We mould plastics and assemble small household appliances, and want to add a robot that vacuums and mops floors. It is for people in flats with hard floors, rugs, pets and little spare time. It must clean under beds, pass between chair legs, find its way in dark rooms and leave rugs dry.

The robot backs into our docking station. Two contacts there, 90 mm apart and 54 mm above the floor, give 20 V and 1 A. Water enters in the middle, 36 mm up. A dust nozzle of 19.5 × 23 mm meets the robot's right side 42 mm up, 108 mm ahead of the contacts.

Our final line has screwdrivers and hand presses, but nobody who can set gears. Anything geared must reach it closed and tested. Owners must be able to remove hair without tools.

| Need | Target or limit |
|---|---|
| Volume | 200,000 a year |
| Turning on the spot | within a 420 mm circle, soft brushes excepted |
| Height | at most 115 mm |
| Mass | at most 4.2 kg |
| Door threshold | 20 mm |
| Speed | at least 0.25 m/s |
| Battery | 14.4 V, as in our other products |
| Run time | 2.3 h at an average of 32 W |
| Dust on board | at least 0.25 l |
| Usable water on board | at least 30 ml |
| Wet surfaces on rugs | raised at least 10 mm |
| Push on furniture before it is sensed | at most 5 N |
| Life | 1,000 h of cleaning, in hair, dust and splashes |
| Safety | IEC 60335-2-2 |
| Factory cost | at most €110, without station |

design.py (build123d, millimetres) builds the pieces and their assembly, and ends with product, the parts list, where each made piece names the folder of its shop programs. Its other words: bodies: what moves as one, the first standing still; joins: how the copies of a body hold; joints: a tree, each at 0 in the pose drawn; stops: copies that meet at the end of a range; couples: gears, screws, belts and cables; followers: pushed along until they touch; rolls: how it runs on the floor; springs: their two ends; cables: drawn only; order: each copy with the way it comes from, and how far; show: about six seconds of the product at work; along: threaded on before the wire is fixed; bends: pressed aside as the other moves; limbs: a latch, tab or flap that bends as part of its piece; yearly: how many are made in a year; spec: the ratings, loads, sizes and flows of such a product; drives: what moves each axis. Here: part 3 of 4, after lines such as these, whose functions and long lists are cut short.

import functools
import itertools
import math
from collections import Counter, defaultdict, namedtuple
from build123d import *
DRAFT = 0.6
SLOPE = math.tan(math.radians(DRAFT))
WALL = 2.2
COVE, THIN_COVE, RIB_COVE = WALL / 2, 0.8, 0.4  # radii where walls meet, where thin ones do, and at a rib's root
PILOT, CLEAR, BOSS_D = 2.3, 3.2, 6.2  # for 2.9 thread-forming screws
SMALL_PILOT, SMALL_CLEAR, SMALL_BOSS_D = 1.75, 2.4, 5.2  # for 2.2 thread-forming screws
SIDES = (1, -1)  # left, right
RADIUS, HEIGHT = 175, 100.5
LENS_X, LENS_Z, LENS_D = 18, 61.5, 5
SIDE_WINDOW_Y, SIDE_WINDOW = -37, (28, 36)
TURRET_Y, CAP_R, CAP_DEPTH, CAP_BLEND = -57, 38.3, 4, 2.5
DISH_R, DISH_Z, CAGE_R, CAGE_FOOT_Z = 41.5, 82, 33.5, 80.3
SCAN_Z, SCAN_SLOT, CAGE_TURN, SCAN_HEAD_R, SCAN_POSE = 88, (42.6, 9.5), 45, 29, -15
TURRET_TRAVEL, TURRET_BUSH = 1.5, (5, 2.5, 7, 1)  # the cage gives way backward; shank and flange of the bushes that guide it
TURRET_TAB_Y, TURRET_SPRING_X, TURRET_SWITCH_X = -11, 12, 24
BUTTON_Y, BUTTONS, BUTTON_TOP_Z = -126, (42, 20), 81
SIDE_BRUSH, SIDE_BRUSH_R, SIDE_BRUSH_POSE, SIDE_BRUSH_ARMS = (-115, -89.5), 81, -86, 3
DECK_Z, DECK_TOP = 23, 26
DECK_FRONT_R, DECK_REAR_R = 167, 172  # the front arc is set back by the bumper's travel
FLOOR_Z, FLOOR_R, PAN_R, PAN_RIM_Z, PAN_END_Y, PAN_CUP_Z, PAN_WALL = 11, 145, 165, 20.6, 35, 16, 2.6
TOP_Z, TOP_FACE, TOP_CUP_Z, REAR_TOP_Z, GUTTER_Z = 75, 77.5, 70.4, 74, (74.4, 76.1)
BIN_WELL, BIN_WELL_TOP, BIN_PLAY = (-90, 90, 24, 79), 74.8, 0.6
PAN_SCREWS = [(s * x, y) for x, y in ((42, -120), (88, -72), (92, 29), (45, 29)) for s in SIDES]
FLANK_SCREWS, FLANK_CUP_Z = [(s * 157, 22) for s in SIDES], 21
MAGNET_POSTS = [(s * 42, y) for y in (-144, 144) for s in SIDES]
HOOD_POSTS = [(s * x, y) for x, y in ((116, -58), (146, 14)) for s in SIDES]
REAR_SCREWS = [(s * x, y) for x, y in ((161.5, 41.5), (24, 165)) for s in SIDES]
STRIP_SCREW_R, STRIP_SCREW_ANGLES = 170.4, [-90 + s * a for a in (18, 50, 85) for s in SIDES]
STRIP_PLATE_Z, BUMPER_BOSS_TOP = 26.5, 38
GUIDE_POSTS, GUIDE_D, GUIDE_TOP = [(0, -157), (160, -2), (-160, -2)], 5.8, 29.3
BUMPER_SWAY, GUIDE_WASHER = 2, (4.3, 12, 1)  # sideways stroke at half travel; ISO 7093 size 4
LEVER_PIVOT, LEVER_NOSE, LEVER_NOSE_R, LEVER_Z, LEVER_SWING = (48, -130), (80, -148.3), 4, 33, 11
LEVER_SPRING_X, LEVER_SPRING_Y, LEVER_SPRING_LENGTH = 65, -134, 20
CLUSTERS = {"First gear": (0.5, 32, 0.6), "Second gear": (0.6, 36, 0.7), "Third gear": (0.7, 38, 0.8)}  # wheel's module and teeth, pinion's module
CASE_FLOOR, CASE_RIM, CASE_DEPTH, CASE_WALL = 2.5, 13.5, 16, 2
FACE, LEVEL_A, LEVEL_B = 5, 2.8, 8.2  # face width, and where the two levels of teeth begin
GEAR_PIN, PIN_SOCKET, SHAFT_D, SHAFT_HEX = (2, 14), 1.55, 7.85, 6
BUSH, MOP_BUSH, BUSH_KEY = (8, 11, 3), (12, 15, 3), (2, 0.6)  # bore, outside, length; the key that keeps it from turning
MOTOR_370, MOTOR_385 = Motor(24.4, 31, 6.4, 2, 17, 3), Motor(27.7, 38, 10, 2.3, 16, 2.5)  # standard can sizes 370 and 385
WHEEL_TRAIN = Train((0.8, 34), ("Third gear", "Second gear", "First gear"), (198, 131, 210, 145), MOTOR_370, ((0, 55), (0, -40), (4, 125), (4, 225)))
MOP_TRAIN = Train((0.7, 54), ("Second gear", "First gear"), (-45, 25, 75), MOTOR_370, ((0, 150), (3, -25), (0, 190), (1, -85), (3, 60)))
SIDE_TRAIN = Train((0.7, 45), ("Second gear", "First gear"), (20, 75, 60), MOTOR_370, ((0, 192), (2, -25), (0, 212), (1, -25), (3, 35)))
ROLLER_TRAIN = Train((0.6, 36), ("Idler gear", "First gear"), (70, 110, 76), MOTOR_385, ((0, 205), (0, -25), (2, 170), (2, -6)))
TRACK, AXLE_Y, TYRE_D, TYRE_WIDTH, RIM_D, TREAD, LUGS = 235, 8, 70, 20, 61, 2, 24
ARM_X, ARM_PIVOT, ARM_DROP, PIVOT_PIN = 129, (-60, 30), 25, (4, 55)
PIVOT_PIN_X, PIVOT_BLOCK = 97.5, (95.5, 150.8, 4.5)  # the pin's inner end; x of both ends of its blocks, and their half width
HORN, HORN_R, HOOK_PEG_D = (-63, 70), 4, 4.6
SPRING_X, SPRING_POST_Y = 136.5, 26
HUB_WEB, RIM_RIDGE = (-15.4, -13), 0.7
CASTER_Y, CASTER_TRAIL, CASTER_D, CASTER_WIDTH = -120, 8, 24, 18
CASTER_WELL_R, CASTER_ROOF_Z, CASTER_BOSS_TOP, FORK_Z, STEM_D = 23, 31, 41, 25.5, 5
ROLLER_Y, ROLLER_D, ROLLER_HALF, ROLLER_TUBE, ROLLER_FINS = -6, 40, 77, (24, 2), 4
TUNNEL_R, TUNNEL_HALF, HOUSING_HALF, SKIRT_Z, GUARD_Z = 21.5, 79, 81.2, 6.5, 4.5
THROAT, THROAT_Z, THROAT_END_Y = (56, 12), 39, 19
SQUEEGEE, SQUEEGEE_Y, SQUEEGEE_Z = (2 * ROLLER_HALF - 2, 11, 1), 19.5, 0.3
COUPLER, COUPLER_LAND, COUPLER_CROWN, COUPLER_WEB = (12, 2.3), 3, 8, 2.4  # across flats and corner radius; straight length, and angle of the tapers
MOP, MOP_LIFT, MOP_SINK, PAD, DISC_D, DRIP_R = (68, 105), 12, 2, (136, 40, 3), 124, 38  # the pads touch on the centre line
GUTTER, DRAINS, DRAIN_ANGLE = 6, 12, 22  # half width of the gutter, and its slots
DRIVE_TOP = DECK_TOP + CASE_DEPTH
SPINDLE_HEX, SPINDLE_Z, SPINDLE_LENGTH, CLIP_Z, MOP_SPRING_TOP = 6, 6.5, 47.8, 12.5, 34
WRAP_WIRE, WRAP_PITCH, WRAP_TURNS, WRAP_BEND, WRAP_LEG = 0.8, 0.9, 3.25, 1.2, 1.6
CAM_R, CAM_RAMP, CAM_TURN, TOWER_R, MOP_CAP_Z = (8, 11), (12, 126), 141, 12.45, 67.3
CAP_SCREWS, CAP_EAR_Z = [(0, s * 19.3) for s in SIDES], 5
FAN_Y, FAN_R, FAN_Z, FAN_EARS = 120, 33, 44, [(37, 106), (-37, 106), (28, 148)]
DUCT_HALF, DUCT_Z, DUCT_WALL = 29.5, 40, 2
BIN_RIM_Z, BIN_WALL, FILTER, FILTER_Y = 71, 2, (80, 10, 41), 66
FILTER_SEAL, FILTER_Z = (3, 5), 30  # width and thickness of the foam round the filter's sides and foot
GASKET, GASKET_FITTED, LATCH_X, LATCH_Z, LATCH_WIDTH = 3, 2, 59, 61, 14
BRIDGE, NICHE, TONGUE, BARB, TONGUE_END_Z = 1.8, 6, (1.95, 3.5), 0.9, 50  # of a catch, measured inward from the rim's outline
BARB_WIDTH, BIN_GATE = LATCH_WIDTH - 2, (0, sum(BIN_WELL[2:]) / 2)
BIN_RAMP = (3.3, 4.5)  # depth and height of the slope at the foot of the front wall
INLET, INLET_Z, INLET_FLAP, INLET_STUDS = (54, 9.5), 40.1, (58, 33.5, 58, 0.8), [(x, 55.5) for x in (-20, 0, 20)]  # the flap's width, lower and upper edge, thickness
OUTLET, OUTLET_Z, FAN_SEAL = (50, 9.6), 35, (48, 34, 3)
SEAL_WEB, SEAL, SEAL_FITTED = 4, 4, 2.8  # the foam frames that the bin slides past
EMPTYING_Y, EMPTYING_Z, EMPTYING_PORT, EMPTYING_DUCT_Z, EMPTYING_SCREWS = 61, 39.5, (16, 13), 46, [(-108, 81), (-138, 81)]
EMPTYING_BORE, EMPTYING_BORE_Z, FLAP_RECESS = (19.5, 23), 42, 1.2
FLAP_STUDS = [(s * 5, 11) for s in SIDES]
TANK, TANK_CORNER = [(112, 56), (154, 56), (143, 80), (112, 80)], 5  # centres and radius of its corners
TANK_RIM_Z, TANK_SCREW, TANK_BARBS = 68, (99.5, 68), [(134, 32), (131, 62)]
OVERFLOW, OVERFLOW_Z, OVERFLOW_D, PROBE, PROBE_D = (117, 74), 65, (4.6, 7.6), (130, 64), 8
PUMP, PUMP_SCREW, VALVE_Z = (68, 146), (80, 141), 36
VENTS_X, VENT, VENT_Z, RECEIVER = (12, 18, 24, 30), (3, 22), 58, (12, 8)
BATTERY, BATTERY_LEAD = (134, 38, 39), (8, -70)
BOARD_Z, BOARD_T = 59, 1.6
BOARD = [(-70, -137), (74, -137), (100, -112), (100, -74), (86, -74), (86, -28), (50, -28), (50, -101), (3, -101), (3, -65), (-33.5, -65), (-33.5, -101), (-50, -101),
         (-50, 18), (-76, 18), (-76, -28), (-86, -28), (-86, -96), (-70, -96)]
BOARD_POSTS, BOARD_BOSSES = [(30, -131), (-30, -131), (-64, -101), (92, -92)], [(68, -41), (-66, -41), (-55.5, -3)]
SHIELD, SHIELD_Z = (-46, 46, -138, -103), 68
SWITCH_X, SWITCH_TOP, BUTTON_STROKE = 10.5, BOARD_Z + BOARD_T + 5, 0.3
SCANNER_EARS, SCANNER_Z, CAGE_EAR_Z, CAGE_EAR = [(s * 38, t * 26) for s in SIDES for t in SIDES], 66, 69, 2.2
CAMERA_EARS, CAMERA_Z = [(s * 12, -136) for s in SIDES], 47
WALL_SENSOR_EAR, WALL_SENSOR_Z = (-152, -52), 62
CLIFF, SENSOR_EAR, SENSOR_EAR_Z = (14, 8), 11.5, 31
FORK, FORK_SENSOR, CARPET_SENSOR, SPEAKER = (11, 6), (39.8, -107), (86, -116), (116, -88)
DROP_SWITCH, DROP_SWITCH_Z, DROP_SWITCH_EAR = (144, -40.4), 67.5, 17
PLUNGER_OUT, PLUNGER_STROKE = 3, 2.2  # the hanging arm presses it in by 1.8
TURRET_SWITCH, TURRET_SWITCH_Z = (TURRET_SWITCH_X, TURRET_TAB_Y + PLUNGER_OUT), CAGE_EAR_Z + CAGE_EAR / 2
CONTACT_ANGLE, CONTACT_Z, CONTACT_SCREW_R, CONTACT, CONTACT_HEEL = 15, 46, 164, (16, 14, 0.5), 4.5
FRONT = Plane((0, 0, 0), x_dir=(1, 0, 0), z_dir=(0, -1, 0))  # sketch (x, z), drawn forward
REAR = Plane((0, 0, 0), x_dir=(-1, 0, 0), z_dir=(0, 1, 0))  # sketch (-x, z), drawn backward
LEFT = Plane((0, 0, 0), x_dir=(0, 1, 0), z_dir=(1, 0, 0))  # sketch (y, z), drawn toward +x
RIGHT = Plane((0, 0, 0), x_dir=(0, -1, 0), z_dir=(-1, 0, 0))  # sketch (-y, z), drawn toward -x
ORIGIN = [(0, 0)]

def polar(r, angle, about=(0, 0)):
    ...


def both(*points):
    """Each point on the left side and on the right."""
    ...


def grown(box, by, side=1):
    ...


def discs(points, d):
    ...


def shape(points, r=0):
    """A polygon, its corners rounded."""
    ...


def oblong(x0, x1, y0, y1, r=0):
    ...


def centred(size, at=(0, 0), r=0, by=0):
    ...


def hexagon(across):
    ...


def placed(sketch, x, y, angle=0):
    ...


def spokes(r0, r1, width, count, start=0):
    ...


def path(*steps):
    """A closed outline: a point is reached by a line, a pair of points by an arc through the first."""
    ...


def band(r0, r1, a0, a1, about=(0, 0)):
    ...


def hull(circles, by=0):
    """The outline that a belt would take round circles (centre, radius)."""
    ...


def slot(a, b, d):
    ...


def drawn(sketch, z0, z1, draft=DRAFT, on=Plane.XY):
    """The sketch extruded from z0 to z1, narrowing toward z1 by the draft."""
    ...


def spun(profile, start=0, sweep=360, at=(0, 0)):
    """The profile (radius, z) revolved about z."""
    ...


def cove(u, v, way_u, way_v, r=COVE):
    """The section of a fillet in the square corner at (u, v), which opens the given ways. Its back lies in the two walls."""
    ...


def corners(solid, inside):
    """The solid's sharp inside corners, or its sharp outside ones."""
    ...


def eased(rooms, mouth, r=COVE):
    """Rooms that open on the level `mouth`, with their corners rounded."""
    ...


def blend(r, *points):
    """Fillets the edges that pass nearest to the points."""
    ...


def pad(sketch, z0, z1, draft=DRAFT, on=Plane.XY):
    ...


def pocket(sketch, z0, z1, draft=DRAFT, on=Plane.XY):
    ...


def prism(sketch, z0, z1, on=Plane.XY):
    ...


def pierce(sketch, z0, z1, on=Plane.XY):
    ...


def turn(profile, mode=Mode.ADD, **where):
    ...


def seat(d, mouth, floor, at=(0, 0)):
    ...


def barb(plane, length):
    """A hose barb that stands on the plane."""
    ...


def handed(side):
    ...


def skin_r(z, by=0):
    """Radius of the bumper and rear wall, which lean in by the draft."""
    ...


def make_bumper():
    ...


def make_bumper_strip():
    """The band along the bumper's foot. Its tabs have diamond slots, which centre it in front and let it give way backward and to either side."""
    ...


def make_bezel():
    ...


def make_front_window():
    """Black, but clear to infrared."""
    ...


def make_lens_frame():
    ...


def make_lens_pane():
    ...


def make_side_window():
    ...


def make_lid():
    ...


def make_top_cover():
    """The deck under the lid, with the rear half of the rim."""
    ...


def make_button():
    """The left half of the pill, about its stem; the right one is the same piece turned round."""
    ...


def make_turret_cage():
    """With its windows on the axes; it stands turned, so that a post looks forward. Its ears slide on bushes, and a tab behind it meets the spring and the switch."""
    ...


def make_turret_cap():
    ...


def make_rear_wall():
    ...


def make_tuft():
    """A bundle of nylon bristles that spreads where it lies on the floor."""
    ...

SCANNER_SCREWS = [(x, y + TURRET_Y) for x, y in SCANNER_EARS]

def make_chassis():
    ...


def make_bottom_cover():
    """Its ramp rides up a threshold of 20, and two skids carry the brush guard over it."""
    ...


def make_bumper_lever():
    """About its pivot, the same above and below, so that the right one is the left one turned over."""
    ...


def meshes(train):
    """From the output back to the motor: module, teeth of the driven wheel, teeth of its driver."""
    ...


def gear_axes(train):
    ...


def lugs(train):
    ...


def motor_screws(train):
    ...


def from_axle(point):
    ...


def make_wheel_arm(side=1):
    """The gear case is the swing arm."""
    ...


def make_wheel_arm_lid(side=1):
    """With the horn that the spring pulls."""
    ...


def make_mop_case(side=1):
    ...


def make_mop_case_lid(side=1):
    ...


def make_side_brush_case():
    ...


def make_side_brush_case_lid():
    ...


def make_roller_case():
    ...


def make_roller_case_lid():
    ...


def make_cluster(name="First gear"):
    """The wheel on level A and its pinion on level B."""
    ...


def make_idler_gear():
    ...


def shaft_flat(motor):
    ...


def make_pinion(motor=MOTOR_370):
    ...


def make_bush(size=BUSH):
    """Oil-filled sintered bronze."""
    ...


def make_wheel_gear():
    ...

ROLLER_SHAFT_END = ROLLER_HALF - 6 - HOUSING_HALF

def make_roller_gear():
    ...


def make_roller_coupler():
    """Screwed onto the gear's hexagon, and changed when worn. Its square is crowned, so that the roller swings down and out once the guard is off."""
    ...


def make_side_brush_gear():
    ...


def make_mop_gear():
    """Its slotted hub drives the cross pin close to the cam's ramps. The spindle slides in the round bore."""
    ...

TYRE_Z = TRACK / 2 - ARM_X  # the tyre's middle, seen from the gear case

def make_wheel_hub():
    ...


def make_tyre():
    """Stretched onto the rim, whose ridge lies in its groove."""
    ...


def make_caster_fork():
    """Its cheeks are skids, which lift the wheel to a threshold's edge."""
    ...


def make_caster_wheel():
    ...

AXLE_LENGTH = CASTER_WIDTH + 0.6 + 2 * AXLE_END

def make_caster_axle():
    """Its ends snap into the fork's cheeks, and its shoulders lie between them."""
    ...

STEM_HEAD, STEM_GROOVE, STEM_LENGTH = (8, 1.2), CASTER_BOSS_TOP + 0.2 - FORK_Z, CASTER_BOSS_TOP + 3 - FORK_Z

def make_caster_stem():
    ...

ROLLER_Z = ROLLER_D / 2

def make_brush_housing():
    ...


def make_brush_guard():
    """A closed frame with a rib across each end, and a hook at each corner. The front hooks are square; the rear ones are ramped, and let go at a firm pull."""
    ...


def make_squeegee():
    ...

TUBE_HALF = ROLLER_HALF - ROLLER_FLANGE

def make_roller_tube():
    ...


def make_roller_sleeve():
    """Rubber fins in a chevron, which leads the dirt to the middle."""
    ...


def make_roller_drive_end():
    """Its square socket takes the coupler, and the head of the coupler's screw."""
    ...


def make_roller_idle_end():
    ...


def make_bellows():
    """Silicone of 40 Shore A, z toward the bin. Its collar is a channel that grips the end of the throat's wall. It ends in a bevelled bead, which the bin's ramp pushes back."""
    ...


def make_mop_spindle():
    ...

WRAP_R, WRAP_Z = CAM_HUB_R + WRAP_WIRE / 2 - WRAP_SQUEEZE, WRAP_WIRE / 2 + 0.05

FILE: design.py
def make_wrap_spring(side=1):
    """Its leg lies in the case. It lets the cam slip when the mop runs forward (18 N mm), and grips it in reverse (190 N mm)."""
    knee = WRAP_R + WRAP_BEND
    with BuildPart() as spring:
        with BuildLine() as wire:
            Line((knee + WRAP_LEG, -WRAP_BEND, WRAP_Z), (knee, -WRAP_BEND, WRAP_Z))
            TangentArc((knee, -WRAP_BEND, WRAP_Z), (WRAP_R, 0, WRAP_Z), tangent=(-1, 0, 0))
            for k in range(round(4 * WRAP_TURNS)):
                add(Edge.make_helix(WRAP_PITCH, WRAP_PITCH / 4, WRAP_R, (0, 0, WRAP_Z + k * WRAP_PITCH / 4)).rotate(Axis.Z, 90 * k))
        with BuildSketch(Plane(wire.line @ 0, z_dir=wire.line % 0)):
            Circle(WRAP_WIRE / 2)
        sweep(path=wire.line)
        handed(side)
    return spring.part


def make_mop_cap():
    """Covers the cam and holds the switch that sees the raised spindle."""
    r, top = TOWER_R + 2.2, MOP_CAP_Z - DRIVE_TOP
    with BuildPart() as cap:
        turn(path((r + 0.3, 0.2), (r + 1.85, 0.2), (r + 1.95, CAP_EAR_Z + 1), (r + 1.7, top + 1.8), (4.9, top + 1.8), (4.9, top + 3), (3.05, top + 3), (3.05, top), (r - 0.25, top), (r + 0.03, 0.6)))
        blend(THIN_COVE, (0.25 - r, 0, top))
        prism([f for x, y in CAP_SCREWS for f in hull([((x, y), 2.6), ((x, y * 0.87), 2)])], CAP_EAR_Z, CAP_EAR_Z + 2)
        pierce(discs(CAP_SCREWS, SMALL_CLEAR), CAP_EAR_Z, CAP_EAR_Z + 2)
    return cap.part


def make_mop_disc():
    """Water falls into its gutter, is flung against the outer wall, and runs through the slots at that wall's foot to the pad."""
    under, r, inner, outer = PAD[2] + 1, DISC_D / 2, DRIP_R - GUTTER, DRIP_R + GUTTER
    with BuildPart() as disc:
        turn(path((0, under - 1), (6, under - 1), (6.1, under), (r, under), (r, under + 3), (r - 1.8, under + 3), (r - 1.9, under + 2), (outer + 1.6, under + 2), (outer + 1.5, under + 4.5),
                  (outer + 0.05, under + 4.5), (outer, under + 2), (inner, under + 2), (inner - 0.2, under + 4.5), (inner - 1.5, under + 4.5), (inner - 1.6, under + 2),
                  (5.7, under + 2), (5.6, CLIP_Z - 0.2), (0, CLIP_Z - 0.2)))
        prism(spokes(5, inner - 0.8, 1.3, 6), under + 2, under + 4.2)
        pocket(hexagon(SPINDLE_HEX + 0.25), CLIP_Z, SPINDLE_Z)
        pierce(discs(ORIGIN, 6.1), SPINDLE_Z, SPINDLE_Z - 2)
        pierce([f for k in range(DRAINS) for f in placed(band(DRIP_R - 1, outer, 4, 4 + DRAIN_ANGLE), 0, 0, 360 * k / DRAINS)], under, under + 2)
    return disc.part


def make_mop_pad():
    with BuildPart() as mop:
        Cylinder(PAD[0] / 2, PAD[2], align=(Align.CENTER, Align.CENTER, Align.MIN))
        Hole(PAD[1] / 2)
    return mop.part


# Bin, air ducts and water tank

BIN = grown(BIN_WELL, -BIN_PLAY)
BIN_RIM, BIN_FLOOR, LID_Z = grown(BIN, 0.5), DECK_TOP + BIN_WALL, BIN_RIM_Z + GASKET_FITTED
BIN_MIDDLE = (BIN[2] + BIN[3]) / 2
FLAP_X, FAN_DUCT_Y, EMPTYING_DUCT_X = BIN[0] - 0.1 + FLAP_RECESS, BIN[3] + 0.1 + SEAL_FITTED, BIN[0] - 0.2 - SEAL_FITTED


LATCH_EDGES = ((BIN_RIM[2], 1), (BIN_RIM[3], -1))  # y of the front and rear rim, and the way inward
INLET_FLAP_Y = BIN_RIM[2] + BIN_WALL + (BIN_RIM_Z - INLET_STUDS[0][1]) * SLOPE


def at_latches(half, d0, d1, r=0):
    """A strip at each of the lid's four catches, from d0 to d1 inside the rim's outline."""
    return [f for s in SIDES for edge, way in LATCH_EDGES for f in oblong(s * LATCH_X - half, s * LATCH_X + half, *sorted((edge + way * d0, edge + way * d1)), r)]


def bin_openings():
    """Inlet, outlet and emptying port, with the holes and recesses of their flaps, as the slides core them."""
    port = centred(EMPTYING_PORT, (-EMPTYING_Y, EMPTYING_Z), 3) + discs([(u - EMPTYING_Y, v + EMPTYING_Z) for u, v in FLAP_STUDS], 2.4)
    return (drawn(centred(INLET, (0, INLET_Z), 3) + discs(INLET_STUDS, 2.4), -10, -BIN[2] - 3, 0, FRONT) + drawn(discs(INLET_STUDS, 4), -10, 1.1 - INLET_FLAP_Y, 0, FRONT),
            drawn(centred(OUTLET, (0, OUTLET_Z), 3), 95, BIN[3] - 2.6, 0, REAR),
            drawn(centred(EMPTYING_BORE, (-EMPTYING_Y, EMPTYING_BORE_Z), 2.5), 105, -FLAP_X, 0, RIGHT) + drawn(port, 105, -FLAP_X - 2.6, 0, RIGHT))


def make_bin():
    width, depth, _ = FILTER
    half, (ramp, rise) = LATCH_WIDTH / 2 + 0.4, BIN_RAMP
    with BuildPart() as tub:
        pad(oblong(*BIN_RIM, 4.5), BIN_RIM_Z, DECK_TOP)
        chamfer(tub.faces().sort_by(Axis.Z)[0].edges(), 1.4)  # leads it past the seals
        pocket(oblong(*grown(BIN_RIM, -BIN_WALL), 2.6), BIN_RIM_Z, BIN_FLOOR)
        x, front, back = width / 2 + 0.6 * FILTER_SEAL[0], FILTER_Y - depth / 2 - 0.1, FILTER_Y + depth / 2 + 0.1
        guide = [(x - 5, front - WALL), (x + WALL, front - WALL), (x + WALL, BIN[3] - 0.8), (x, BIN[3] - 0.8), (x, back + WALL), (x - 5, back + WALL), (x - 5, back), (x, back), (x, front), (x - 5, front)]
        pad([f for s in SIDES for f in shape([(s * u, v) for u, v in guide])], BIN_FLOOR, BIN_RIM_Z)  # the filter's guides, which wall off the clean side
        # At each catch the wall steps in round a niche, which a bridge spans at the rim
        pad(at_latches(half + BIN_WALL, 1.7, NICHE + BIN_WALL), BIN_RIM_Z, BIN_FLOOR, -DRAFT)
        pad(oblong(BIN[0] + 0.8, FLAP_X + BIN_WALL + 0.2, EMPTYING_Y - 12, EMPTYING_Y + 12), BIN_FLOOR, EMPTYING_BORE_Z + EMPTYING_BORE[1] / 2 + BIN_WALL)
        prism(shape([(BIN[2] + 1.5, BIN_FLOOR), (BIN[2] + ramp + 1, BIN_FLOOR), (BIN[2] + 1.5, BIN_FLOOR + rise)]), BIN[0] + 1.5, BIN[1] - 1.5, LEFT)  # backs the ramp
        fillet(corners(tub.part, True), BIN_WALL / 2)
        pierce(shape([(BIN[2] - ramp, DECK_TOP), (BIN[2] + ramp - 0.3, DECK_TOP), (BIN[2] - ramp - 0.3, DECK_TOP + 2 * rise)]), *BIN_RIM[:2], LEFT)  # ramp that pushes the bellows back
        pad([f for s in SIDES for f in centred((2 * x + 1, 1.8), (0, FILTER_Y + s * (depth / 2 - 0.5)))], BIN_FLOOR, FILTER_Z)  # the two sills that the filter stands on
        prism([f for s in SIDES for way in SIDES for f in cove(FILTER_Y + s * (depth / 2 - 0.5) + way * 0.9, BIN_FLOOR, way, 1, THIN_COVE)], -x - 0.5, x + 0.5, LEFT)
        pocket(at_latches(half, BRIDGE, NICHE, THIN_COVE), BIN_RIM_Z, DECK_TOP, -DRAFT)
        pocket(at_latches(half + (BIN_RIM_Z - LATCH_Z) * SLOPE, -1, NICHE - 2), LATCH_Z, DECK_TOP, -DRAFT)
        for opening in bin_openings():
            add(opening, mode=Mode.SUBTRACT)
    return tub.part


WELL, WELLS = (26, 22), both((18, 43))


def finger_wells(by):
    return [f for centre in WELLS for f in centred(WELL, centre, 6 + by, by)]


def make_bin_lid():
    """Four catches draw it onto its gasket. The thumbs press the two on one side in, and the other two come free as it tilts. The web between the wells is the handle."""
    top, half, (outer, inner) = LID_Z + 2.2, LATCH_WIDTH / 2, TONGUE
    with BuildPart() as lid:
        prism(oblong(*BIN_RIM, 4.5), LID_Z, top + 2)
        add(eased(drawn(oblong(*grown(BIN_RIM, -1.6), 2.9), top, top + 2, 0), top + 2, THIN_COVE), mode=Mode.SUBTRACT)
        pad(at_latches(half, outer, inner), LID_Z, TONGUE_END_Z)
        for s in SIDES:
            for edge, way in LATCH_EDGES:  # the barb runs out into a pad for the thumb
                profile = [(outer + 0.5, LATCH_Z - 0.05), (BARB, LATCH_Z - 0.05), (BARB + 0.05, LATCH_Z - 4), (outer + 0.5, TONGUE_END_Z)]
                prism(shape([(edge + way * d, z) for d, z in profile]), s * LATCH_X - BARB_WIDTH / 2, s * LATCH_X + BARB_WIDTH / 2, LEFT)
        pierce(at_latches(half - 0.2, -1, outer), LID_Z, top + 2)  # for the blades that form the barbs
        pad(finger_wells(1.8), LID_Z, LID_Z - 11)
        blend(THIN_COVE, *((x, y - WELL[1] / 2 - 1.8, LID_Z) for x, y in WELLS))
        add(eased(drawn(finger_wells(0), top, LID_Z - 9.2), top), mode=Mode.SUBTRACT)
    return lid.part


GASKET_NOTCH, GASKET_WELL = (LATCH_WIDTH / 2 + 0.4, NICHE - 0.2), 3  # the holes clear the wells' walls and fillets


def gasket_outline():
    """Corners (x, y, radius) about the bin's middle."""
    (half, deep), x, y = GASKET_NOTCH, BIN_RIM[1], BIN_RIM[3] - BIN_MIDDLE
    front = [(-x, -y, 4.5)] + [(c + s * half, d - y, 0.5) for c in (-LATCH_X, LATCH_X) for s, d in ((-1, 0), (-1, deep), (1, deep), (1, 0))] + [(x, -y, 4.5)]
    return front + [(-u, -v, r) for u, v, r in front]


def make_bin_gasket():
    """Closed-cell foam under the lid; it seals on the rim, the filter and its guides."""
    with BuildPart() as gasket:
        prism(shape([corner[:2] for corner in gasket_outline()]), 0, GASKET)
        for r in (4.5, 0.5):
            blend(r, *((x, y, GASKET / 2) for x, y, radius in gasket_outline() if radius == r))
        pierce(placed(finger_wells(GASKET_WELL), 0, -BIN_MIDDLE), 0, GASKET)
    return gasket.part


def filter_seal_outline():
    """Corners (x, y, radius) of a U, its foot toward +y."""
    (width, _, height), web = FILTER, FILTER_SEAL[0]
    x, y = width / 2, (height + web) / 2
    half = [(x, y - web, 0), (x, -y, 0), (x + web, -y, 0), (x + web, y, 2)]
    return half + [(-u, v, r) for u, v, r in half[::-1]]


def make_filter_seal():
    """Closed-cell foam round the sides and foot of the filter; the lid's gasket closes its ends."""
    with BuildPart() as seal:
        prism(shape([corner[:2] for corner in filter_seal_outline()]), 0, FILTER_SEAL[1])
        for x, y, r in filter(lambda corner: corner[2], filter_seal_outline()):
            blend(r, (x, y, FILTER_SEAL[1] / 2))
    return seal.part


def make_inlet_flap():
    """Hangs inside the inlet on three studs, whose heads lie flush in the wall. The air stream lifts it; it falls shut and keeps the dirt in."""
    width, low, high, thick = INLET_FLAP
    with BuildPart() as flap:
        prism(oblong(-width / 2, width / 2, low, high, 2), INLET_FLAP_Y, INLET_FLAP_Y + thick, REAR)
        (stud,) = spun(shape([(0, 0), (1.25, 0), (1.25, 1.15), (1.7, 1.15), (1.7, 1.45), (1.1, 1.95), (0, 1.95)]))
        add([stud.moved(FRONT.location * Location((x, z, -INLET_FLAP_Y))) for x, z in INLET_STUDS])
    return flap.part


def make_emptying_flap():
    """The station's suction pulls it open; the fan's holds it shut. It hangs on two barbed studs."""
    with BuildPart() as flap:
        prism(oblong(-EMPTYING_PORT[0] / 2 - 1.2, EMPTYING_PORT[0] / 2 + 1.2, -EMPTYING_PORT[1] / 2 - 1.5, FLAP_STUDS[0][1] + 2.5, 2), 0, 1)
        for stud in FLAP_STUDS:
            turn(shape([(0, 0), (1.25, 0), (1.25, -2.05), (1.7, -2.05), (1.7, -2.5), (1, -3.6), (0, -3.6)]), at=stud)
    return flap.part


def make_seal(bore=OUTLET):
    """A frame of closed-cell foam on a duct's mouth."""
    with BuildPart() as seal:
        prism(centred(bore, r=3 + SEAL_WEB, by=SEAL_WEB), 0, SEAL)
        pierce(centred(bore, r=3), 0, SEAL)
    return seal.part


def make_fan_seal():
    with BuildPart() as seal:
        Cylinder(FAN_SEAL[0] / 2, FAN_SEAL[2], align=(Align.CENTER, Align.CENTER, Align.MIN))
        Hole(FAN_SEAL[1] / 2)
    return seal.part


def fan_duct_bore():
    (bore,) = drawn(centred(OUTLET, (0, OUTLET_Z), 3), FAN_DUCT_Y - 2, FAN_Y + FAN_SEAL[1] / 2 + 2, on=REAR)
    return [bore.fillet(COVE, bore.faces().sort_by(Axis.Y)[-1].edges())]


def make_fan_duct():
    """A tube from the bin's outlet to the fan's eye; its front plate closes the well."""
    top, half, plate = DUCT_Z + DUCT_WALL, OUTLET[0] / 2 + DUCT_WALL, oblong(-DUCT_HALF, DUCT_HALF, FAN_DUCT_Y, FAN_DUCT_Y + 2.3)
    tube = oblong(-half, half, FAN_DUCT_Y + 1, FAN_Y + FAN_SEAL[1] / 2 + 2 + DUCT_WALL)
    with BuildPart() as duct:
        prism(plate + tube + discs([(0, FAN_Y)], FAN_SEAL[0] + 2) + [f for ear in FAN_EARS for f in hull([(ear, 4.5), ((ear[0] / 2, (ear[1] + FAN_Y) / 2), 7)])], DUCT_Z, top)
        pad(tube, DUCT_Z, OUTLET_Z - OUTLET[1] / 2 - DUCT_WALL)
        pad(plate, DUCT_Z, DECK_TOP + 0.2)
        pad(plate, top, BIN_WELL_TOP)
        blend(COVE, *((0, FAN_DUCT_Y + 2.3, z) for z in (top, OUTLET_Z - OUTLET[1] / 2 - DUCT_WALL)))
        add(fan_duct_bore(), mode=Mode.SUBTRACT)
        prism(discs(FAN_EARS, BOSS_D), top, FAN_Z)
        pierce(discs(FAN_EARS, CLEAR), DUCT_Z, FAN_Z)
        pierce(discs([(0, FAN_Y)], FAN_SEAL[1]), OUTLET_Z, top)
    return duct.part


def emptying_bore():
    return drawn(centred(EMPTYING_BORE, (-EMPTYING_Y, EMPTYING_BORE_Z), 3), -EMPTYING_DUCT_X - 2, DECK_REAR_R, on=RIGHT)


def make_emptying_duct():
    """A tube from the bin's flap to the port in the rear wall, through which the station's nozzle seats on its end."""
    (width, height), top = EMPTYING_BORE, EMPTYING_DUCT_Z + DUCT_WALL
    end = lambda y: (-math.sqrt((DECK_REAR_R - 0.2) ** 2 - y ** 2), y)
    y0, y1 = (EMPTYING_Y - s * (width / 2 + DUCT_WALL) for s in SIDES)
    tube = shape([(EMPTYING_DUCT_X - 1, y0), (EMPTYING_DUCT_X - 1, y1), end(y1), end(y0)])
    flange = oblong(EMPTYING_DUCT_X - DUCT_WALL, EMPTYING_DUCT_X, EMPTYING_Y - width / 2 - SEAL_WEB, EMPTYING_Y + width / 2 + SEAL_WEB)
    with BuildPart() as duct:
        prism(tube + flange + [f for x, y in EMPTYING_SCREWS for f in slot((x, y), (x, y1), 9)], EMPTYING_DUCT_Z, top)
        for outline, rim in ((tube, DUCT_WALL), (flange, SEAL_WEB)):
            pad(outline, top, EMPTYING_BORE_Z + height / 2 + rim)
            pad(outline, EMPTYING_DUCT_Z, EMPTYING_BORE_Z - height / 2 - rim)
        add(emptying_bore(), mode=Mode.SUBTRACT)
        pierce(discs(EMPTYING_SCREWS, CLEAR), EMPTYING_DUCT_Z, top)
    return duct.part


def tank_plan(by):
    return hull([(corner, TANK_CORNER) for corner in TANK], by)


def make_tank():
    """A standpipe vents it, and leads what the station fills in too much down through the deck."""
    back, (bore, outside) = TANK[2][1] + TANK_CORNER, OVERFLOW_D
    with BuildPart() as tank:
        pad(tank_plan(0), TANK_RIM_Z, DECK_TOP)
        for x, z in TANK_BARBS:
            barb(Plane((x, back - 1.2, z), z_dir=(0, 1, 0)), 7.2)
        pocket(tank_plan(-1.8), TANK_RIM_Z, DECK_TOP + 1.8)
        pocket(discs([(-x, z) for x, z in TANK_BARBS], 1.7), back + 6, back - 3, on=REAR)
        for end in (OVERFLOW_Z, DECK_Z - 1):
            pad(discs([OVERFLOW], outside), DECK_TOP + 1, end)
        pocket(discs([OVERFLOW], bore), DECK_Z - 1, OVERFLOW_Z)
    return tank.part


def make_tank_lid():
    outer, inner = tank_plan(-1.95), tank_plan(-3.2)
    with BuildPart() as lid:
        prism(outer, TANK_RIM_Z - 2, TANK_RIM_Z)  # tongue of the weld
        pierce(inner, TANK_RIM_Z - 2, TANK_RIM_Z)
        prism(tank_plan(0) + slot(TANK_SCREW, (TANK_SCREW[0] + 10, TANK_SCREW[1]), 9), TANK_RIM_Z, TANK_RIM_Z + 2)
        prism(discs([PROBE], PROBE_D + 3.2), TANK_RIM_Z - 2, TANK_RIM_Z)
        seat(PROBE_D - 0.1, TANK_RIM_Z + 2, TANK_RIM_Z - 2, PROBE)
        pierce(discs([TANK_SCREW], CLEAR), TANK_RIM_Z, TANK_RIM_Z + 2)
    return lid.part


# Board, shield and contacts

BOARD_SCREWS = BOARD_POSTS + BOARD_BOSSES


def make_main_board():
    with BuildPart() as board:
        prism(shape(BOARD, 2), 0, BOARD_T)
        pierce(discs(BOARD_SCREWS, CLEAR), 0, BOARD_T)
    return board.part


def make_board_shield():
    """Keeps splashes that come in at the buttons off the board."""
    feet, board_top = BOARD_POSTS[:2], BOARD_Z + BOARD_T
    with BuildPart() as shield:
        prism(oblong(*SHIELD, 4), SHIELD_Z, SHIELD_Z + 1.4)
        prism(oblong(*SHIELD, 4), SHIELD_Z - 2.5, SHIELD_Z)
        pierce(oblong(*grown(SHIELD, -1.2), 2.8), SHIELD_Z - 2.5, SHIELD_Z)
        pad(discs(feet, 8.8), SHIELD_Z, board_top)
        pocket(discs(feet, 6.4), SHIELD_Z + 1.4, board_top + 1.4)
        prism(discs(both((SWITCH_X, BUTTON_Y)), 6.6), SHIELD_Z + 1.4, SHIELD_Z + 3.4)
        pierce(discs(feet, CLEAR) + discs(both((SWITCH_X, BUTTON_Y)), 4), board_top, SHIELD_Z + 4)
    return shield.part


CONTACT_LEG, CONTACT_BEND = skin_r(CONTACT_Z) + 0.1 - CONTACT_SCREW_R, 1.5


def make_charging_contact():
    """About its screw, x outward; the pad stands up outside the rear wall."""
    width, height, t = CONTACT
    r, x = CONTACT_BEND, CONTACT_LEG
    centre = (x - r, t + r)
    with BuildPart() as contact:
        prism(path((-CONTACT_HEEL, 0), (x - r, 0), (polar(r + t, -45, centre), (x + t, t + r)), (x + t, height), (x, height), (x, t + r), (polar(r, -45, centre), (x - r, t)), (-CONTACT_HEEL, t)), -width / 2, width / 2, FRONT)
        pierce(discs(ORIGIN, CLEAR), 0, t)
    return contact.part


# Bought parts, to their sizes


def make_screw(d=2.9, length=9.5, head=(5.5, 2.4), pointed=True):
    """A pan head with a cross recess."""
    r, (head_d, high) = d / 2, head
    tip = [(0, -length), (0.1 * d, -length), (r, 0.8 * d - length)] if pointed else [(0, -length), (r - 0.3, -length), (r, 0.3 - length)]
    with BuildPart() as screw:
        turn(path(*tip, (r, 0), (head_d / 2, 0), (head_d / 2, high / 2), ((head_d * 0.44, high * 0.82), (head_d * 0.3, high)), (0, high)))
        pierce(spokes(-d / 2, d / 2, d / 4, 1) + spokes(-d / 2, d / 2, d / 4, 1, 90), high / 2, high)
    return screw.part


def make_ring(bore=3.2, outside=9, length=0.8):
    with BuildPart() as ring:
        turn(oblong(bore / 2, outside / 2, 0, length))
    return ring.part

def make_pin(d=2, length=14, edge=0.2):
    with BuildPart() as pin:
        Cylinder(d / 2, length, align=(Align.CENTER, Align.CENTER, Align.MIN))
        chamfer(pin.edges().filter_by(GeomType.CIRCLE), edge)
    return pin.part


def make_clip():
    """DIN 6799 4, open toward +x."""
    with BuildPart() as clip:
        turn(oblong(2, 4.5, 0, 0.7))
        pierce(shape([(0, -1.67), (2, -1.67), (5, -2.6), (5, 2.6), (2, 1.67), (0, 1.67)]), 0, 0.7)
    return clip.part


TERMINAL = 9


def make_motor(motor=MOTOR_370, encoder=False):
    """Its face on z = 0, with the two screw holes and the terminals on the y axis."""
    with BuildPart() as can:
        Cylinder(motor.d / 2, motor.length, align=(Align.CENTER, Align.CENTER, Align.MAX))
        fillet(can.edges().filter_by(GeomType.CIRCLE), 0.8)
        prism(discs(ORIGIN, motor.boss), 0, 1.7)
        if encoder:  # Hall board, and the cover of its magnet disc
            prism(discs(ORIGIN, motor.d - 2), -motor.length - 1.4, -motor.length)
            prism(discs(ORIGIN, 13), -motor.length - 5, -motor.length)
        else:
            prism(discs(ORIGIN, 7) + [f for s in SIDES for f in centred((0.6, 2.4), (0, s * TERMINAL))], -motor.length - 1.5, -motor.length)
        pierce(discs(ORIGIN, motor.shaft + 0.06), 2 - motor.length, 2)
        pierce(discs([(0, s * motor.pitch / 2) for s in SIDES], motor.screw), -4.5, 0)
    return can.part


def make_motor_shaft(motor=MOTOR_370):
    with BuildPart() as shaft:
        prism(discs(ORIGIN, motor.shaft), 2.05 - motor.length, LEVEL_A + FACE)
        pierce(shaft_flat(motor), LEVEL_A, LEVEL_A + FACE)
    return shaft.part


def make_fan():
    """A centrifugal blower, its eye below and its driver on its back."""
    ears = [(x, y - FAN_Y) for x, y in FAN_EARS]
    with BuildPart() as fan:
        turn(path((0, 0), (FAN_R - 4, 0), ((FAN_R - 1.2, 1.2), (FAN_R, 4)), (FAN_R, 18), ((FAN_R - 1.2, 20.8), (FAN_R - 4, 22)), (19, 22), (19, 27), (0, 27)))
        prism(oblong(-FAN_R + 1, -8, 0, 47, 1), 2.5, 20.5)
        prism([f for ear in ears for f in slot(ear, (ear[0] * 0.7, ear[1] * 0.7), 8)], 0, 2.5)
        prism(centred((26, 30), r=4), 27, 28.5)
        pierce(discs(ORIGIN, 2 * FAN_R - 4), 2, 20)
        pierce(oblong(-FAN_R + 3, -10, 0, 48), 4.5, 18.5)
        pierce(discs(ORIGIN, 32), 0, 2)
        pierce(discs(ears, CLEAR), 0, 2.5)
        pierce(discs(ORIGIN, 8.1), 20, 26)
    return fan.part


def make_impeller():
    with BuildPart() as impeller:
        prism(discs(ORIGIN, 52), 15, 16.5)
        prism(discs(ORIGIN, 8), 12, 25.95)
        prism([f for k in range(9) for f in placed(band(19, 20, -15, 50, (2, -12)), 0, 0, 40 * k)], 4, 15)
    return impeller.part


def make_scanner_base():
    """With its belt motor and pulley behind."""
    lobe = (-10, 52)
    with BuildPart() as base:
        prism(discs(ORIGIN, 77) + [f for x, y in SCANNER_EARS for f in slot((x, y), (x * 0.7, y * 0.7), 10)] + hull([((0, 0), 22), (lobe, 13)]), SCANNER_Z, CAGE_EAR_Z)
        prism(discs(ORIGIN, 70), CAGE_EAR_Z, CAGE_FOOT_Z - 2.5)
        prism(discs([lobe], 24.4), SCANNER_Z - 9.3, SCANNER_Z)
        prism(discs([lobe], 12), CAGE_EAR_Z, CAGE_EAR_Z + 3.5)
        pierce(discs(ORIGIN, 30.1), CAGE_EAR_Z, CAGE_FOOT_Z)
        pierce(discs(SCANNER_EARS, CLEAR), SCANNER_Z, CAGE_EAR_Z)
    return base.part


def make_scanner_head():
    """Its receiver looks along -y, the laser beside it."""
    with BuildPart() as head:
        prism(discs(ORIGIN, 2 * SCAN_HEAD_R), CAGE_FOOT_Z - 2, HEIGHT - 4.5)
        fillet(head.faces().sort_by(Axis.Z)[-1].edges(), 1.5)
        prism(discs(ORIGIN, 30), CAGE_EAR_Z + 0.05, CAGE_FOOT_Z - 2)
        pierce(centred((13, 9), (0, SCAN_Z - 1), 4), 22, 40, FRONT)
        pierce(discs([(-19, SCAN_Z - 1)], 5), 17, 40, FRONT)
    return head.part


def make_camera_module():
    """Camera, time-of-flight sensor and the receivers that find the station."""
    with BuildPart() as module:
        prism(oblong(-29, 29, -162, -147, 2), CAMERA_Z, CAMERA_Z + 23)
        prism([f for x, y in CAMERA_EARS for f in slot((x, y), (x, -149), 8)], CAMERA_Z, CAMERA_Z + 2)
        prism(discs(both((LENS_X, LENS_Z)), 8) + discs([(0, LENS_Z - 4)], 9), 162, 165, FRONT)
        pierce(discs(CAMERA_EARS, CLEAR), CAMERA_Z, CAMERA_Z + 2)
    return module.part


def make_docking_receiver():
    """Two infrared receivers behind one window, which steer the robot backward into its station."""
    with BuildPart() as receiver:
        prism(centred(RECEIVER, (0, VENT_Z), 1, 1), DECK_REAR_R - 8, DECK_REAR_R + 0.35, REAR)
        prism(centred(RECEIVER, (0, VENT_Z), 1.95, -0.05), DECK_REAR_R, skin_r(VENT_Z, -0.15), REAR)
    return receiver.part


def make_level_probe():
    """Three electrodes in a plug: the common one and one for empty reach the floor, the short one tells full."""
    top = TANK_RIM_Z + 2
    with BuildPart() as probe:
        turn(shape([(0, top - 5), (PROBE_D / 2 - 0.5, top - 5), (PROBE_D / 2, top - 4.5), (PROBE_D / 2, top), (5.5, top), (5.5, top + 3.5), (0, top + 3.5)]))
        for way, tip in ((0, DECK_TOP + 4), (120, DECK_TOP + 6), (240, OVERFLOW_Z - 4)):
            prism(discs([polar(2.4, way)], 1), tip, top)
    return probe.part


def make_turret_bush():
    shank, length, flange, thick = TURRET_BUSH
    with BuildPart() as bush:
        turn(shape([(CLEAR / 2, 0), (shank / 2, 0), (shank / 2, length), (flange / 2, length), (flange / 2, length + thick), (CLEAR / 2, length + thick)]))
    return bush.part


def screw_ear(at, z, root=(0, 0)):
    prism(slot(at, root, 6), z, z + 1.5)
    pierce(discs([at], SMALL_CLEAR), z, z + 1.5)


def make_wall_sensor():
    with BuildPart() as sensor:
        prism(oblong(-160.5, -150.5, SIDE_WINDOW_Y - 9, SIDE_WINDOW_Y + 3, 1.5), WALL_SENSOR_Z - 18, WALL_SENSOR_Z + 2)
        screw_ear(WALL_SENSOR_EAR, WALL_SENSOR_Z, (-155, SIDE_WINDOW_Y - 6))
    return sensor.part


def make_cliff_sensor():
    with BuildPart() as sensor:
        prism(centred(CLIFF, r=1), DECK_Z - 1.5, SENSOR_EAR_Z + 5)
        screw_ear((SENSOR_EAR, 0), SENSOR_EAR_Z)
        pierce(discs(both((3.2, 0)), 4), DECK_Z - 1.5, DECK_Z)
    return sensor.part


def make_fork_sensor(side=1):
    """The lever's flag enters its slot from +x."""
    with BuildPart() as sensor:
        prism(centred(FORK, r=0.6), DECK_TOP, LEVER_Z + 4.5)
        screw_ear((-9, 5), SENSOR_EAR_Z, (-3.6, 0))
        pierce(oblong(-0.5, 7, -5, 5), LEVER_Z - 1.8, LEVER_Z + 1.8)
        handed(side)
    return sensor.part


def make_carpet_sensor():
    with BuildPart() as sensor:
        prism(discs(ORIGIN, 16), PAN_RIM_Z - 1, SENSOR_EAR_Z + 3)
        screw_ear((0, -13), SENSOR_EAR_Z)
    return sensor.part


def make_drop_switch():
    """About the foot of its plunger, which points to -y."""
    with BuildPart() as switch:
        prism(oblong(-2.9, 2.9, 0, 12.8), -3.5, 3.5)
        screw_ear((0, DROP_SWITCH_EAR), -1, (0, 10))
        pierce(discs(ORIGIN, 2.1), -5, 0, FRONT)
    return switch.part


def make_tact_switch():
    with BuildPart() as switch:
        prism(centred((6, 6), r=0.3), 0, 3.5)
        pierce(discs(ORIGIN, 3.55), 2.2 - BUTTON_STROKE, 3.5)
    return switch.part


def make_photo_switch():
    with BuildPart() as switch:
        prism(discs(ORIGIN, 6), 0, 3)
        prism(centred((8, 8), r=1), 3, 6)
    return switch.part


def make_speaker():
    with BuildPart() as speaker:
        turn(path((10, 0), (11.5, 0), (11.5, 3.5), (7, 4.5), (7, 8), (0, 8), (0, 1.5)))
    return speaker.part


def make_battery():
    with BuildPart() as pack:
        prism(centred(BATTERY[1:], (0, BATTERY[2] / 2), 9), -BATTERY[0] / 2, BATTERY[0] / 2, LEFT)
        fillet(faces().filter_by(Axis.X).edges(), 1)
    return pack.part


def make_filter():
    """Pleated paper in a frame."""
    width, depth, height = FILTER
    with BuildPart() as cassette:
        prism(centred((width, depth)), 0, height)
        pierce(centred((width - 6, height - 5), (0, height / 2)), -depth, depth, FRONT)
        folds = [(2 * k - width / 2 + 2, (depth / 2 - 1.5) * (-1) ** k) for k in range(int(width / 2) - 1)]
        prism(shape([(x, y - 0.7) for x, y in folds] + [(x, y + 0.7) for x, y in folds[::-1]]), 2, height - 2)
    return cassette.part


PUMP_PORTS, PUMP_TOP = [(4, 5), (5, -3), (-4, 4)], 58  # inlet, left and right outlet


def make_pump():
    with BuildPart() as pump:
        prism(discs(ORIGIN, 13), DECK_TOP, 44)
        prism(discs(ORIGIN, 17), 42, PUMP_TOP - 5)
        for x, y in PUMP_PORTS:
            barb(Plane((x, y, PUMP_TOP - 5)), 5)
        screw_ear((PUMP_SCREW[0] - PUMP[0], PUMP_SCREW[1] - PUMP[1]), SENSOR_EAR_Z)
    return pump.part


def make_refill_valve():
    """A check valve with an M8 x 0.75 neck; its mouth is on +z."""
    with BuildPart() as valve:
        turn(path((0, -7.5), (4, -7.5), (4, 0), (6.5, 0), (6.5, 1), (3.5, 1), (2, -2), (0, -2)))
        barb(Plane((0, 0, -7.5), z_dir=(0, 0, -1)), 4.5)
        pierce(discs(ORIGIN, 1.6), -12, 0)
    return valve.part


def make_valve_nut():
    with BuildPart() as nut:
        prism(hexagon(13), 0, 4)
        Hole(4)
    return nut.part


# Where things stand

Drive = namedtuple("Drive", "name train plane side pose carrier")


def across(x, y, z, side=1):
    return Plane((side * x, y, z), x_dir=(0, side, 0), z_dir=(side, 0, 0))


def downward(x, y):
    return Plane((x, y, DRIVE_TOP), x_dir=(1, 0, 0), z_dir=(0, 0, -1))


HANDS = (("left", 1), ("right", -1))
WHEELS = [Drive(f"{hand} wheel", WHEEL_TRAIN, across(ARM_X, AXLE_Y, TYRE_D / 2, s), s, 0, f"{hand} arm") for hand, s in HANDS]
MOPS = [Drive(f"{hand} mop", MOP_TRAIN, downward(s * MOP[0], MOP[1]), s, 0, "frame") for hand, s in HANDS]
SWEEPER = Drive("side brush", SIDE_TRAIN, downward(*SIDE_BRUSH), 1, -SIDE_BRUSH_POSE, "frame")
ROLLER = Drive("roller", ROLLER_TRAIN, across(HOUSING_HALF, ROLLER_Y, ROLLER_Z), 1, 0, "brush float")
DRIVES = [*WHEELS, *MOPS, SWEEPER, ROLLER]
OVER = Rot(180, 0, 0)


def at(drive, point=(0, 0), z=0, angle=0):
    """A place in a gearbox, mirrored on the right side."""
    return drive.plane.location * Location((drive.side * point[0], point[1], z), angle)


def facing_way(drive, way):
    return way if drive.side > 0 else 180 - way


def gear_places(drive):
    """From the output gear to the motor's pinion, each turned into mesh with the one before."""
    angles = [drive.pose]
    for (_, driven, driver), way in zip(meshes(drive.train), drive.train.ways):
        way = facing_way(drive, way)
        angles.append(way + 180 - 180 / driver - (angles[-1] - way) * driven / driver)
    places = [at(drive, axis, 0, angle) for axis, angle in zip(gear_axes(drive.train), angles)]
    return [place * Pos(0, 0, CASE_DEPTH) * OVER if name == "Second gear" else place for place, name in zip(places, ("output", *drive.train.gears, "pinion"))]


def places_of(gear):
    return [gear_places(drive)[1 + drive.train.gears.index(gear)] for drive in DRIVES if gear in drive.train.gears]


def motor_place(drive):
    return at(drive, gear_axes(drive.train)[-1], 0, facing_way(drive, drive.train.ways[-1]))


def deck_gear_screws(which=slice(2, None)):
    return [tuple(at(drive, lug).position)[:2] for drive in (*MOPS, SWEEPER) for lug in lugs(drive.train)[which]]


def on(points, z, over=False):
    return [Pos(*point, z) * (OVER if over else Rot()) for point in points]


def on_skin(x, z, by):
    return Plane((x, -math.sqrt(skin_r(z, by) ** 2 - x ** 2), z), z_dir=(0, -1, 0)).location


HERE, TURRET, CASTER = Location(), Pos(0, TURRET_Y), Pos(0, CASTER_Y)
STAR = Location((*SIDE_BRUSH, 0), SIDE_BRUSH_POSE)
ROLLER_AXIS = across(0, ROLLER_Y, ROLLER_Z).location
IDLE_END = ROLLER_AXIS * Pos(0, 0, -TUBE_HALF) * OVER
MOP_AXES, BUTTON_AXES = both(MOP), both((SWITCH_X, BUTTON_Y))
WHEEL_SPRING_ENDS = (HORN[0] - HOOK_PEG_D / 2, SPRING_POST_Y + HOOK_PEG_D / 2)  # the hooks bear on the far sides of peg and post
# Coil springs: wire, outside, active coils, free length, fitted length
WHEEL_SPRING = (0.7, 6.6, 56, 50, WHEEL_SPRING_ENDS[1] - WHEEL_SPRING_ENDS[0])
LEVER_SPRING = (0.5, 6, 10, 26, LEVER_SPRING_LENGTH)
MOP_SPRING = (0.5, 8.4, 8, 38, MOP_SPRING_TOP - CLIP_Z - 0.75)


def make_spring(spring=WHEEL_SPRING):
    wire, outside, _, _, fitted = spring
    return make_ring(outside - 2 * wire, outside, fitted)


def along_y(x, y, z):
    return Plane((x, y, z), x_dir=(-1, 0, 0), z_dir=(0, 1, 0)).location


if __name__ == "__main__":
    screw, short_screw, long_screw = make_screw(), make_screw(length=6.5), make_screw(length=16)
    small = {length: make_screw(2.2, length, (4.2, 1.8)) for length in (6.5, 9.5, 13, 22)}
    motor_screw, roller_motor_screw = make_screw(3, 6, (5.6, 2.4), False), make_screw(2.5, 6, (5, 2.1), False)
    wheel_motor, small_motor, shaft, pinion = make_motor(encoder=True), make_motor(), make_motor_shaft(), make_pinion()
    first, second, third = (make_cluster(name) for name in CLUSTERS)
    gear_pin, pivot_pin, cross_pin, bush, mop_bush = make_pin(*GEAR_PIN), make_pin(*PIVOT_PIN, 0.4), make_pin(3, 22, 0.3), make_bush(), make_bush(MOP_BUSH)
    wheel_gear, hub, tyre, wheel_spring = make_wheel_gear(), make_wheel_hub(), make_tyre(), make_spring(WHEEL_SPRING)
    mop_gear, spindle, mop_spring, clip, mop_cap = make_mop_gear(), make_mop_spindle(), make_spring(MOP_SPRING), make_clip(), make_mop_cap()
    disc, tape, mop_pad, mop_magnet, lid_magnet = make_mop_disc(), make_ring(2 * (DRIP_R + GUTTER + 1), DISC_D - 4, 1), make_mop_pad(), make_pin(6, 2), make_pin(6, 3)
    lever, lever_spring, washer, tuft, lens = make_bumper_lever(), make_spring(LEVER_SPRING), make_ring(), make_tuft(), make_pin(LENS_D, 1, 0.1)
    button, tact_switch, tact_plunger, contact = make_button(), make_tact_switch(), make_pin(3.5, 2.8, 0.1), make_charging_contact()
    cliff_sensor, photo_switch, drop_switch, plunger = make_cliff_sensor(), make_photo_switch(), make_drop_switch(), make_pin(2, 5 + PLUNGER_OUT - PLUNGER_STROKE, 0.1)
    guide_washer, turret_bush, turret_screw = make_ring(*GUIDE_WASHER), make_turret_bush(), make_screw(length=13)
    board_top = BOARD_Z + BOARD_T
    assembly = Compound(children=[
        HERE * make_chassis(),  # Chassis-1
        HERE * make_bottom_cover(),  # Bottom cover-1
        HERE * make_top_cover(),  # Top cover-1
        HERE * make_rear_wall(),  # Rear wall-1
        HERE * make_lid(),  # Lid-1
        *[place * lid_magnet for place in on(MAGNET_POSTS, TOP_CUP_Z + 4.6)],  # Lid magnet
        *[place * screw for place in on(MAGNET_POSTS + HOOD_POSTS, TOP_CUP_Z + 2)],  # Top screw
        *[place * screw for place in on(PAN_SCREWS, PAN_CUP_Z - 2, True) + on(FLANK_SCREWS, FLANK_CUP_Z, True)],  # Bottom screw
        *[place * screw for place in on(REAR_SCREWS, DECK_Z, True)],  # Rear screw
        HERE * make_bumper(),  # Bumper-1
        HERE * make_bumper_strip(),  # Bumper strip-1
        *[place * small[9.5] for place in on([polar(STRIP_SCREW_R, a) for a in STRIP_SCREW_ANGLES], STRIP_PLATE_Z, True)],  # Strip screw
        HERE * make_bezel(),  # Bezel-1
        HERE * make_front_window(),  # Front window-1
        HERE * make_lens_frame(),  # Lens frame-1
        HERE * make_lens_pane(),  # Lens pane-1
        *[on_skin(s * LENS_X, LENS_Z, 0.2) * lens for s in SIDES],  # Lens cover
        HERE * make_side_window(),  # Side window-1
        *[place * guide_washer for place in on(GUIDE_POSTS, GUIDE_TOP)],  # Guide washer
        *[place * washer for place in on(both(LEVER_PIVOT), LEVER_Z + 3.2)],  # Washer
        *[place * short_screw for place in on(GUIDE_POSTS, GUIDE_TOP + GUIDE_WASHER[2]) + on(both(LEVER_PIVOT), LEVER_Z + 4)],  # Post screw
        *[Pos(s * LEVER_PIVOT[0], LEVER_PIVOT[1], LEVER_Z) * Rot(0, 90 - 90 * s, 0) * lever for s in SIDES],  # Bumper lever
        *[along_y(s * LEVER_SPRING_X, LEVER_SPRING_Y, LEVER_Z) * lever_spring for s in SIDES],  # Lever spring
        Pos(*FORK_SENSOR) * make_fork_sensor(1),  # Left bumper switch-1
        Pos(-FORK_SENSOR[0], FORK_SENSOR[1]) * make_fork_sensor(-1),  # Right bumper switch-1
        TURRET * make_scanner_base(),  # Scanner base-1
        TURRET * Rot(0, 0, SCAN_POSE) * make_scanner_head(),  # Scanner head-1
        TURRET * Rot(0, 0, CAGE_TURN) * make_turret_cage(),  # Turret cage-1
        TURRET * make_turret_cap(),  # Turret cap-1
        *[place * turret_bush for place in on(SCANNER_SCREWS, CAGE_EAR_Z)],  # Turret bush
        *[place * turret_screw for place in on(SCANNER_SCREWS, CAGE_EAR_Z + TURRET_BUSH[1] + TURRET_BUSH[3])],  # Turret screw
        along_y(TURRET_SPRING_X, TURRET_TAB_Y, TURRET_SWITCH_Z) * lever_spring,  # Lever spring-3
        Pos(*TURRET_SWITCH, TURRET_SWITCH_Z) * drop_switch,  # Turret switch-1
        along_y(TURRET_SWITCH_X, TURRET_TAB_Y, TURRET_SWITCH_Z) * plunger,  # Turret switch plunger-1
        *[Location((x, y, 0), 180 * (x < 0)) * button for x, y in BUTTON_AXES],  # Button
        *[place * tact_switch for place in on(BUTTON_AXES, board_top)],  # Button switch
        *[place * tact_plunger for place in on(BUTTON_AXES, SWITCH_TOP - 2.8)],  # Button switch plunger
        at(WHEELS[0]) * make_wheel_arm(1),  # Left wheel arm-1
        at(WHEELS[1]) * make_wheel_arm(-1),  # Right wheel arm-1
        at(WHEELS[0]) * make_wheel_arm_lid(1),  # Left wheel arm lid-1
        at(WHEELS[1]) * make_wheel_arm_lid(-1),  # Right wheel arm lid-1
        at(MOPS[0]) * make_mop_case(1),  # Left mop case-1
        at(MOPS[1]) * make_mop_case(-1),  # Right mop case-1
        at(MOPS[0]) * make_mop_case_lid(1),  # Left mop case lid-1
        at(MOPS[1]) * make_mop_case_lid(-1),  # Right mop case lid-1
        at(SWEEPER) * make_side_brush_case(),  # Side brush case-1
        at(SWEEPER) * make_side_brush_case_lid(),  # Side brush case lid-1
        at(ROLLER) * make_roller_case(),  # Roller case-1
        at(ROLLER) * make_roller_case_lid(),  # Roller case lid-1
        *[motor_place(drive) * wheel_motor for drive in WHEELS],  # Wheel motor
        *[gear_places(drive)[-1] * shaft for drive in WHEELS],  # Wheel motor shaft
        *[motor_place(drive) * small_motor for drive in (*MOPS, SWEEPER)],  # Small motor
        *[gear_places(drive)[-1] * shaft for drive in (*MOPS, SWEEPER)],  # Small motor shaft
        motor_place(ROLLER) * make_motor(MOTOR_385),  # Roller motor-1
        gear_places(ROLLER)[-1] * make_motor_shaft(MOTOR_385),  # Roller motor shaft-1
        *[at(drive, point, CASE_FLOOR) * motor_screw for drive in DRIVES[:-1] for point in motor_screws(drive.train)],  # Motor screw
        *[at(ROLLER, point, CASE_FLOOR) * roller_motor_screw for point in motor_screws(ROLLER_TRAIN)],  # Roller motor screw
        *[gear_places(drive)[-1] * pinion for drive in DRIVES[:-1]],  # Pinion
        gear_places(ROLLER)[-1] * make_pinion(MOTOR_385),  # Roller pinion-1
        *[place * first for place in places_of("First gear")],  # First gear
        *[place * second for place in places_of("Second gear")],  # Second gear
        *[place * third for place in places_of("Third gear")],  # Third gear
        places_of("Idler gear")[0] * make_idler_gear(),  # Idler gear-1
        *[gear_places(drive)[0] * wheel_gear for drive in WHEELS],  # Wheel gear
        *[gear_places(drive)[0] * mop_gear for drive in MOPS],  # Mop gear
        gear_places(SWEEPER)[0] * make_side_brush_gear(),  # Side brush gear-1
        gear_places(ROLLER)[0] * make_roller_gear(),  # Roller gear-1
        at(ROLLER) * make_roller_coupler(),  # Roller coupler-1
        at(ROLLER, z=ROLLER_SHAFT_END - COUPLER_WEB) * OVER * screw,  # Coupler screw-1
        *[at(drive, axis, (CASE_DEPTH - GEAR_PIN[1]) / 2) * gear_pin for drive in DRIVES for axis in gear_axes(drive.train)[1:-1]],  # Gear pin
        *[at(drive, z=z) * bush for drive in (*WHEELS, SWEEPER, ROLLER) for z in (CASE_FLOOR - BUSH[2], CASE_RIM)],  # Bush
        *[at(drive, z=CASE_RIM) * mop_bush for drive in MOPS],  # Mop bush
        *[at(drive, lug, CASE_DEPTH) * small[9.5] for drive in DRIVES for lug in lugs(drive.train)[:4 if drive in WHEELS else 2]],  # Case screw
        *[at(ROLLER, lug, CASE_DEPTH) * small[22] for lug in lugs(ROLLER_TRAIN)[2:]],  # Roller case screw
        *[place * small[13] for place in on(deck_gear_screws(), DECK_Z, True)],  # Drive screw
        *[at(drive) * hub for drive in WHEELS],  # Wheel hub
        *[at(drive, z=TYRE_Z) * tyre for drive in WHEELS],  # Tyre
        *[at(drive, z=HUB_WEB[0]) * OVER * screw for drive in WHEELS],  # Hub screw
        *[at(drive, from_axle(ARM_PIVOT), PIVOT_PIN_X - ARM_X) * pivot_pin for drive in WHEELS],  # Arm pin
        *[along_y(s * SPRING_X, WHEEL_SPRING_ENDS[0], HORN[1]) * wheel_spring for s in SIDES],  # Wheel spring
        *[place * drop_switch for place in on(both(DROP_SWITCH), DROP_SWITCH_Z)],  # Drop switch
        *[along_y(x, y - PLUNGER_OUT, DROP_SWITCH_Z) * plunger for x, y in both(DROP_SWITCH)],  # Drop switch plunger
        CASTER * make_caster_fork(),  # Caster fork-1
        CASTER * Pos(0, 0, FORK_Z) * make_caster_stem(),  # Caster stem-1
        CASTER * Pos(0, 0, FORK_Z + STEM_GROOVE + 0.02) * Rot(0, 0, 90) * clip,  # Clip-1
        across(-AXLE_LENGTH / 2, CASTER_Y + CASTER_TRAIL, CASTER_D / 2).location * make_caster_axle(),  # Caster axle-1
        across(0, CASTER_Y + CASTER_TRAIL, CASTER_D / 2).location * make_caster_wheel(),  # Caster wheel-1
        Pos(0, ROLLER_Y) * make_brush_housing(),  # Brush housing-1
        Pos(0, ROLLER_Y) * make_brush_guard(),  # Brush guard-1
        along_y(0, ROLLER_Y + SQUEEGEE_Y - SQUEEGEE[2] - 0.03, SQUEEGEE_Z + SQUEEGEE[1] / 2) * make_squeegee(),  # Squeegee-1
        along_y(0, THROAT_END_Y, THROAT_Z) * make_bellows(),  # Bellows-1
        ROLLER_AXIS * make_roller_tube(),  # Roller tube-1
        ROLLER_AXIS * make_roller_sleeve(),  # Roller sleeve-1
        ROLLER_AXIS * Pos(0, 0, TUBE_HALF) * make_roller_drive_end(),  # Roller drive end-1
        IDLE_END * make_roller_idle_end(),  # Roller idle end-1
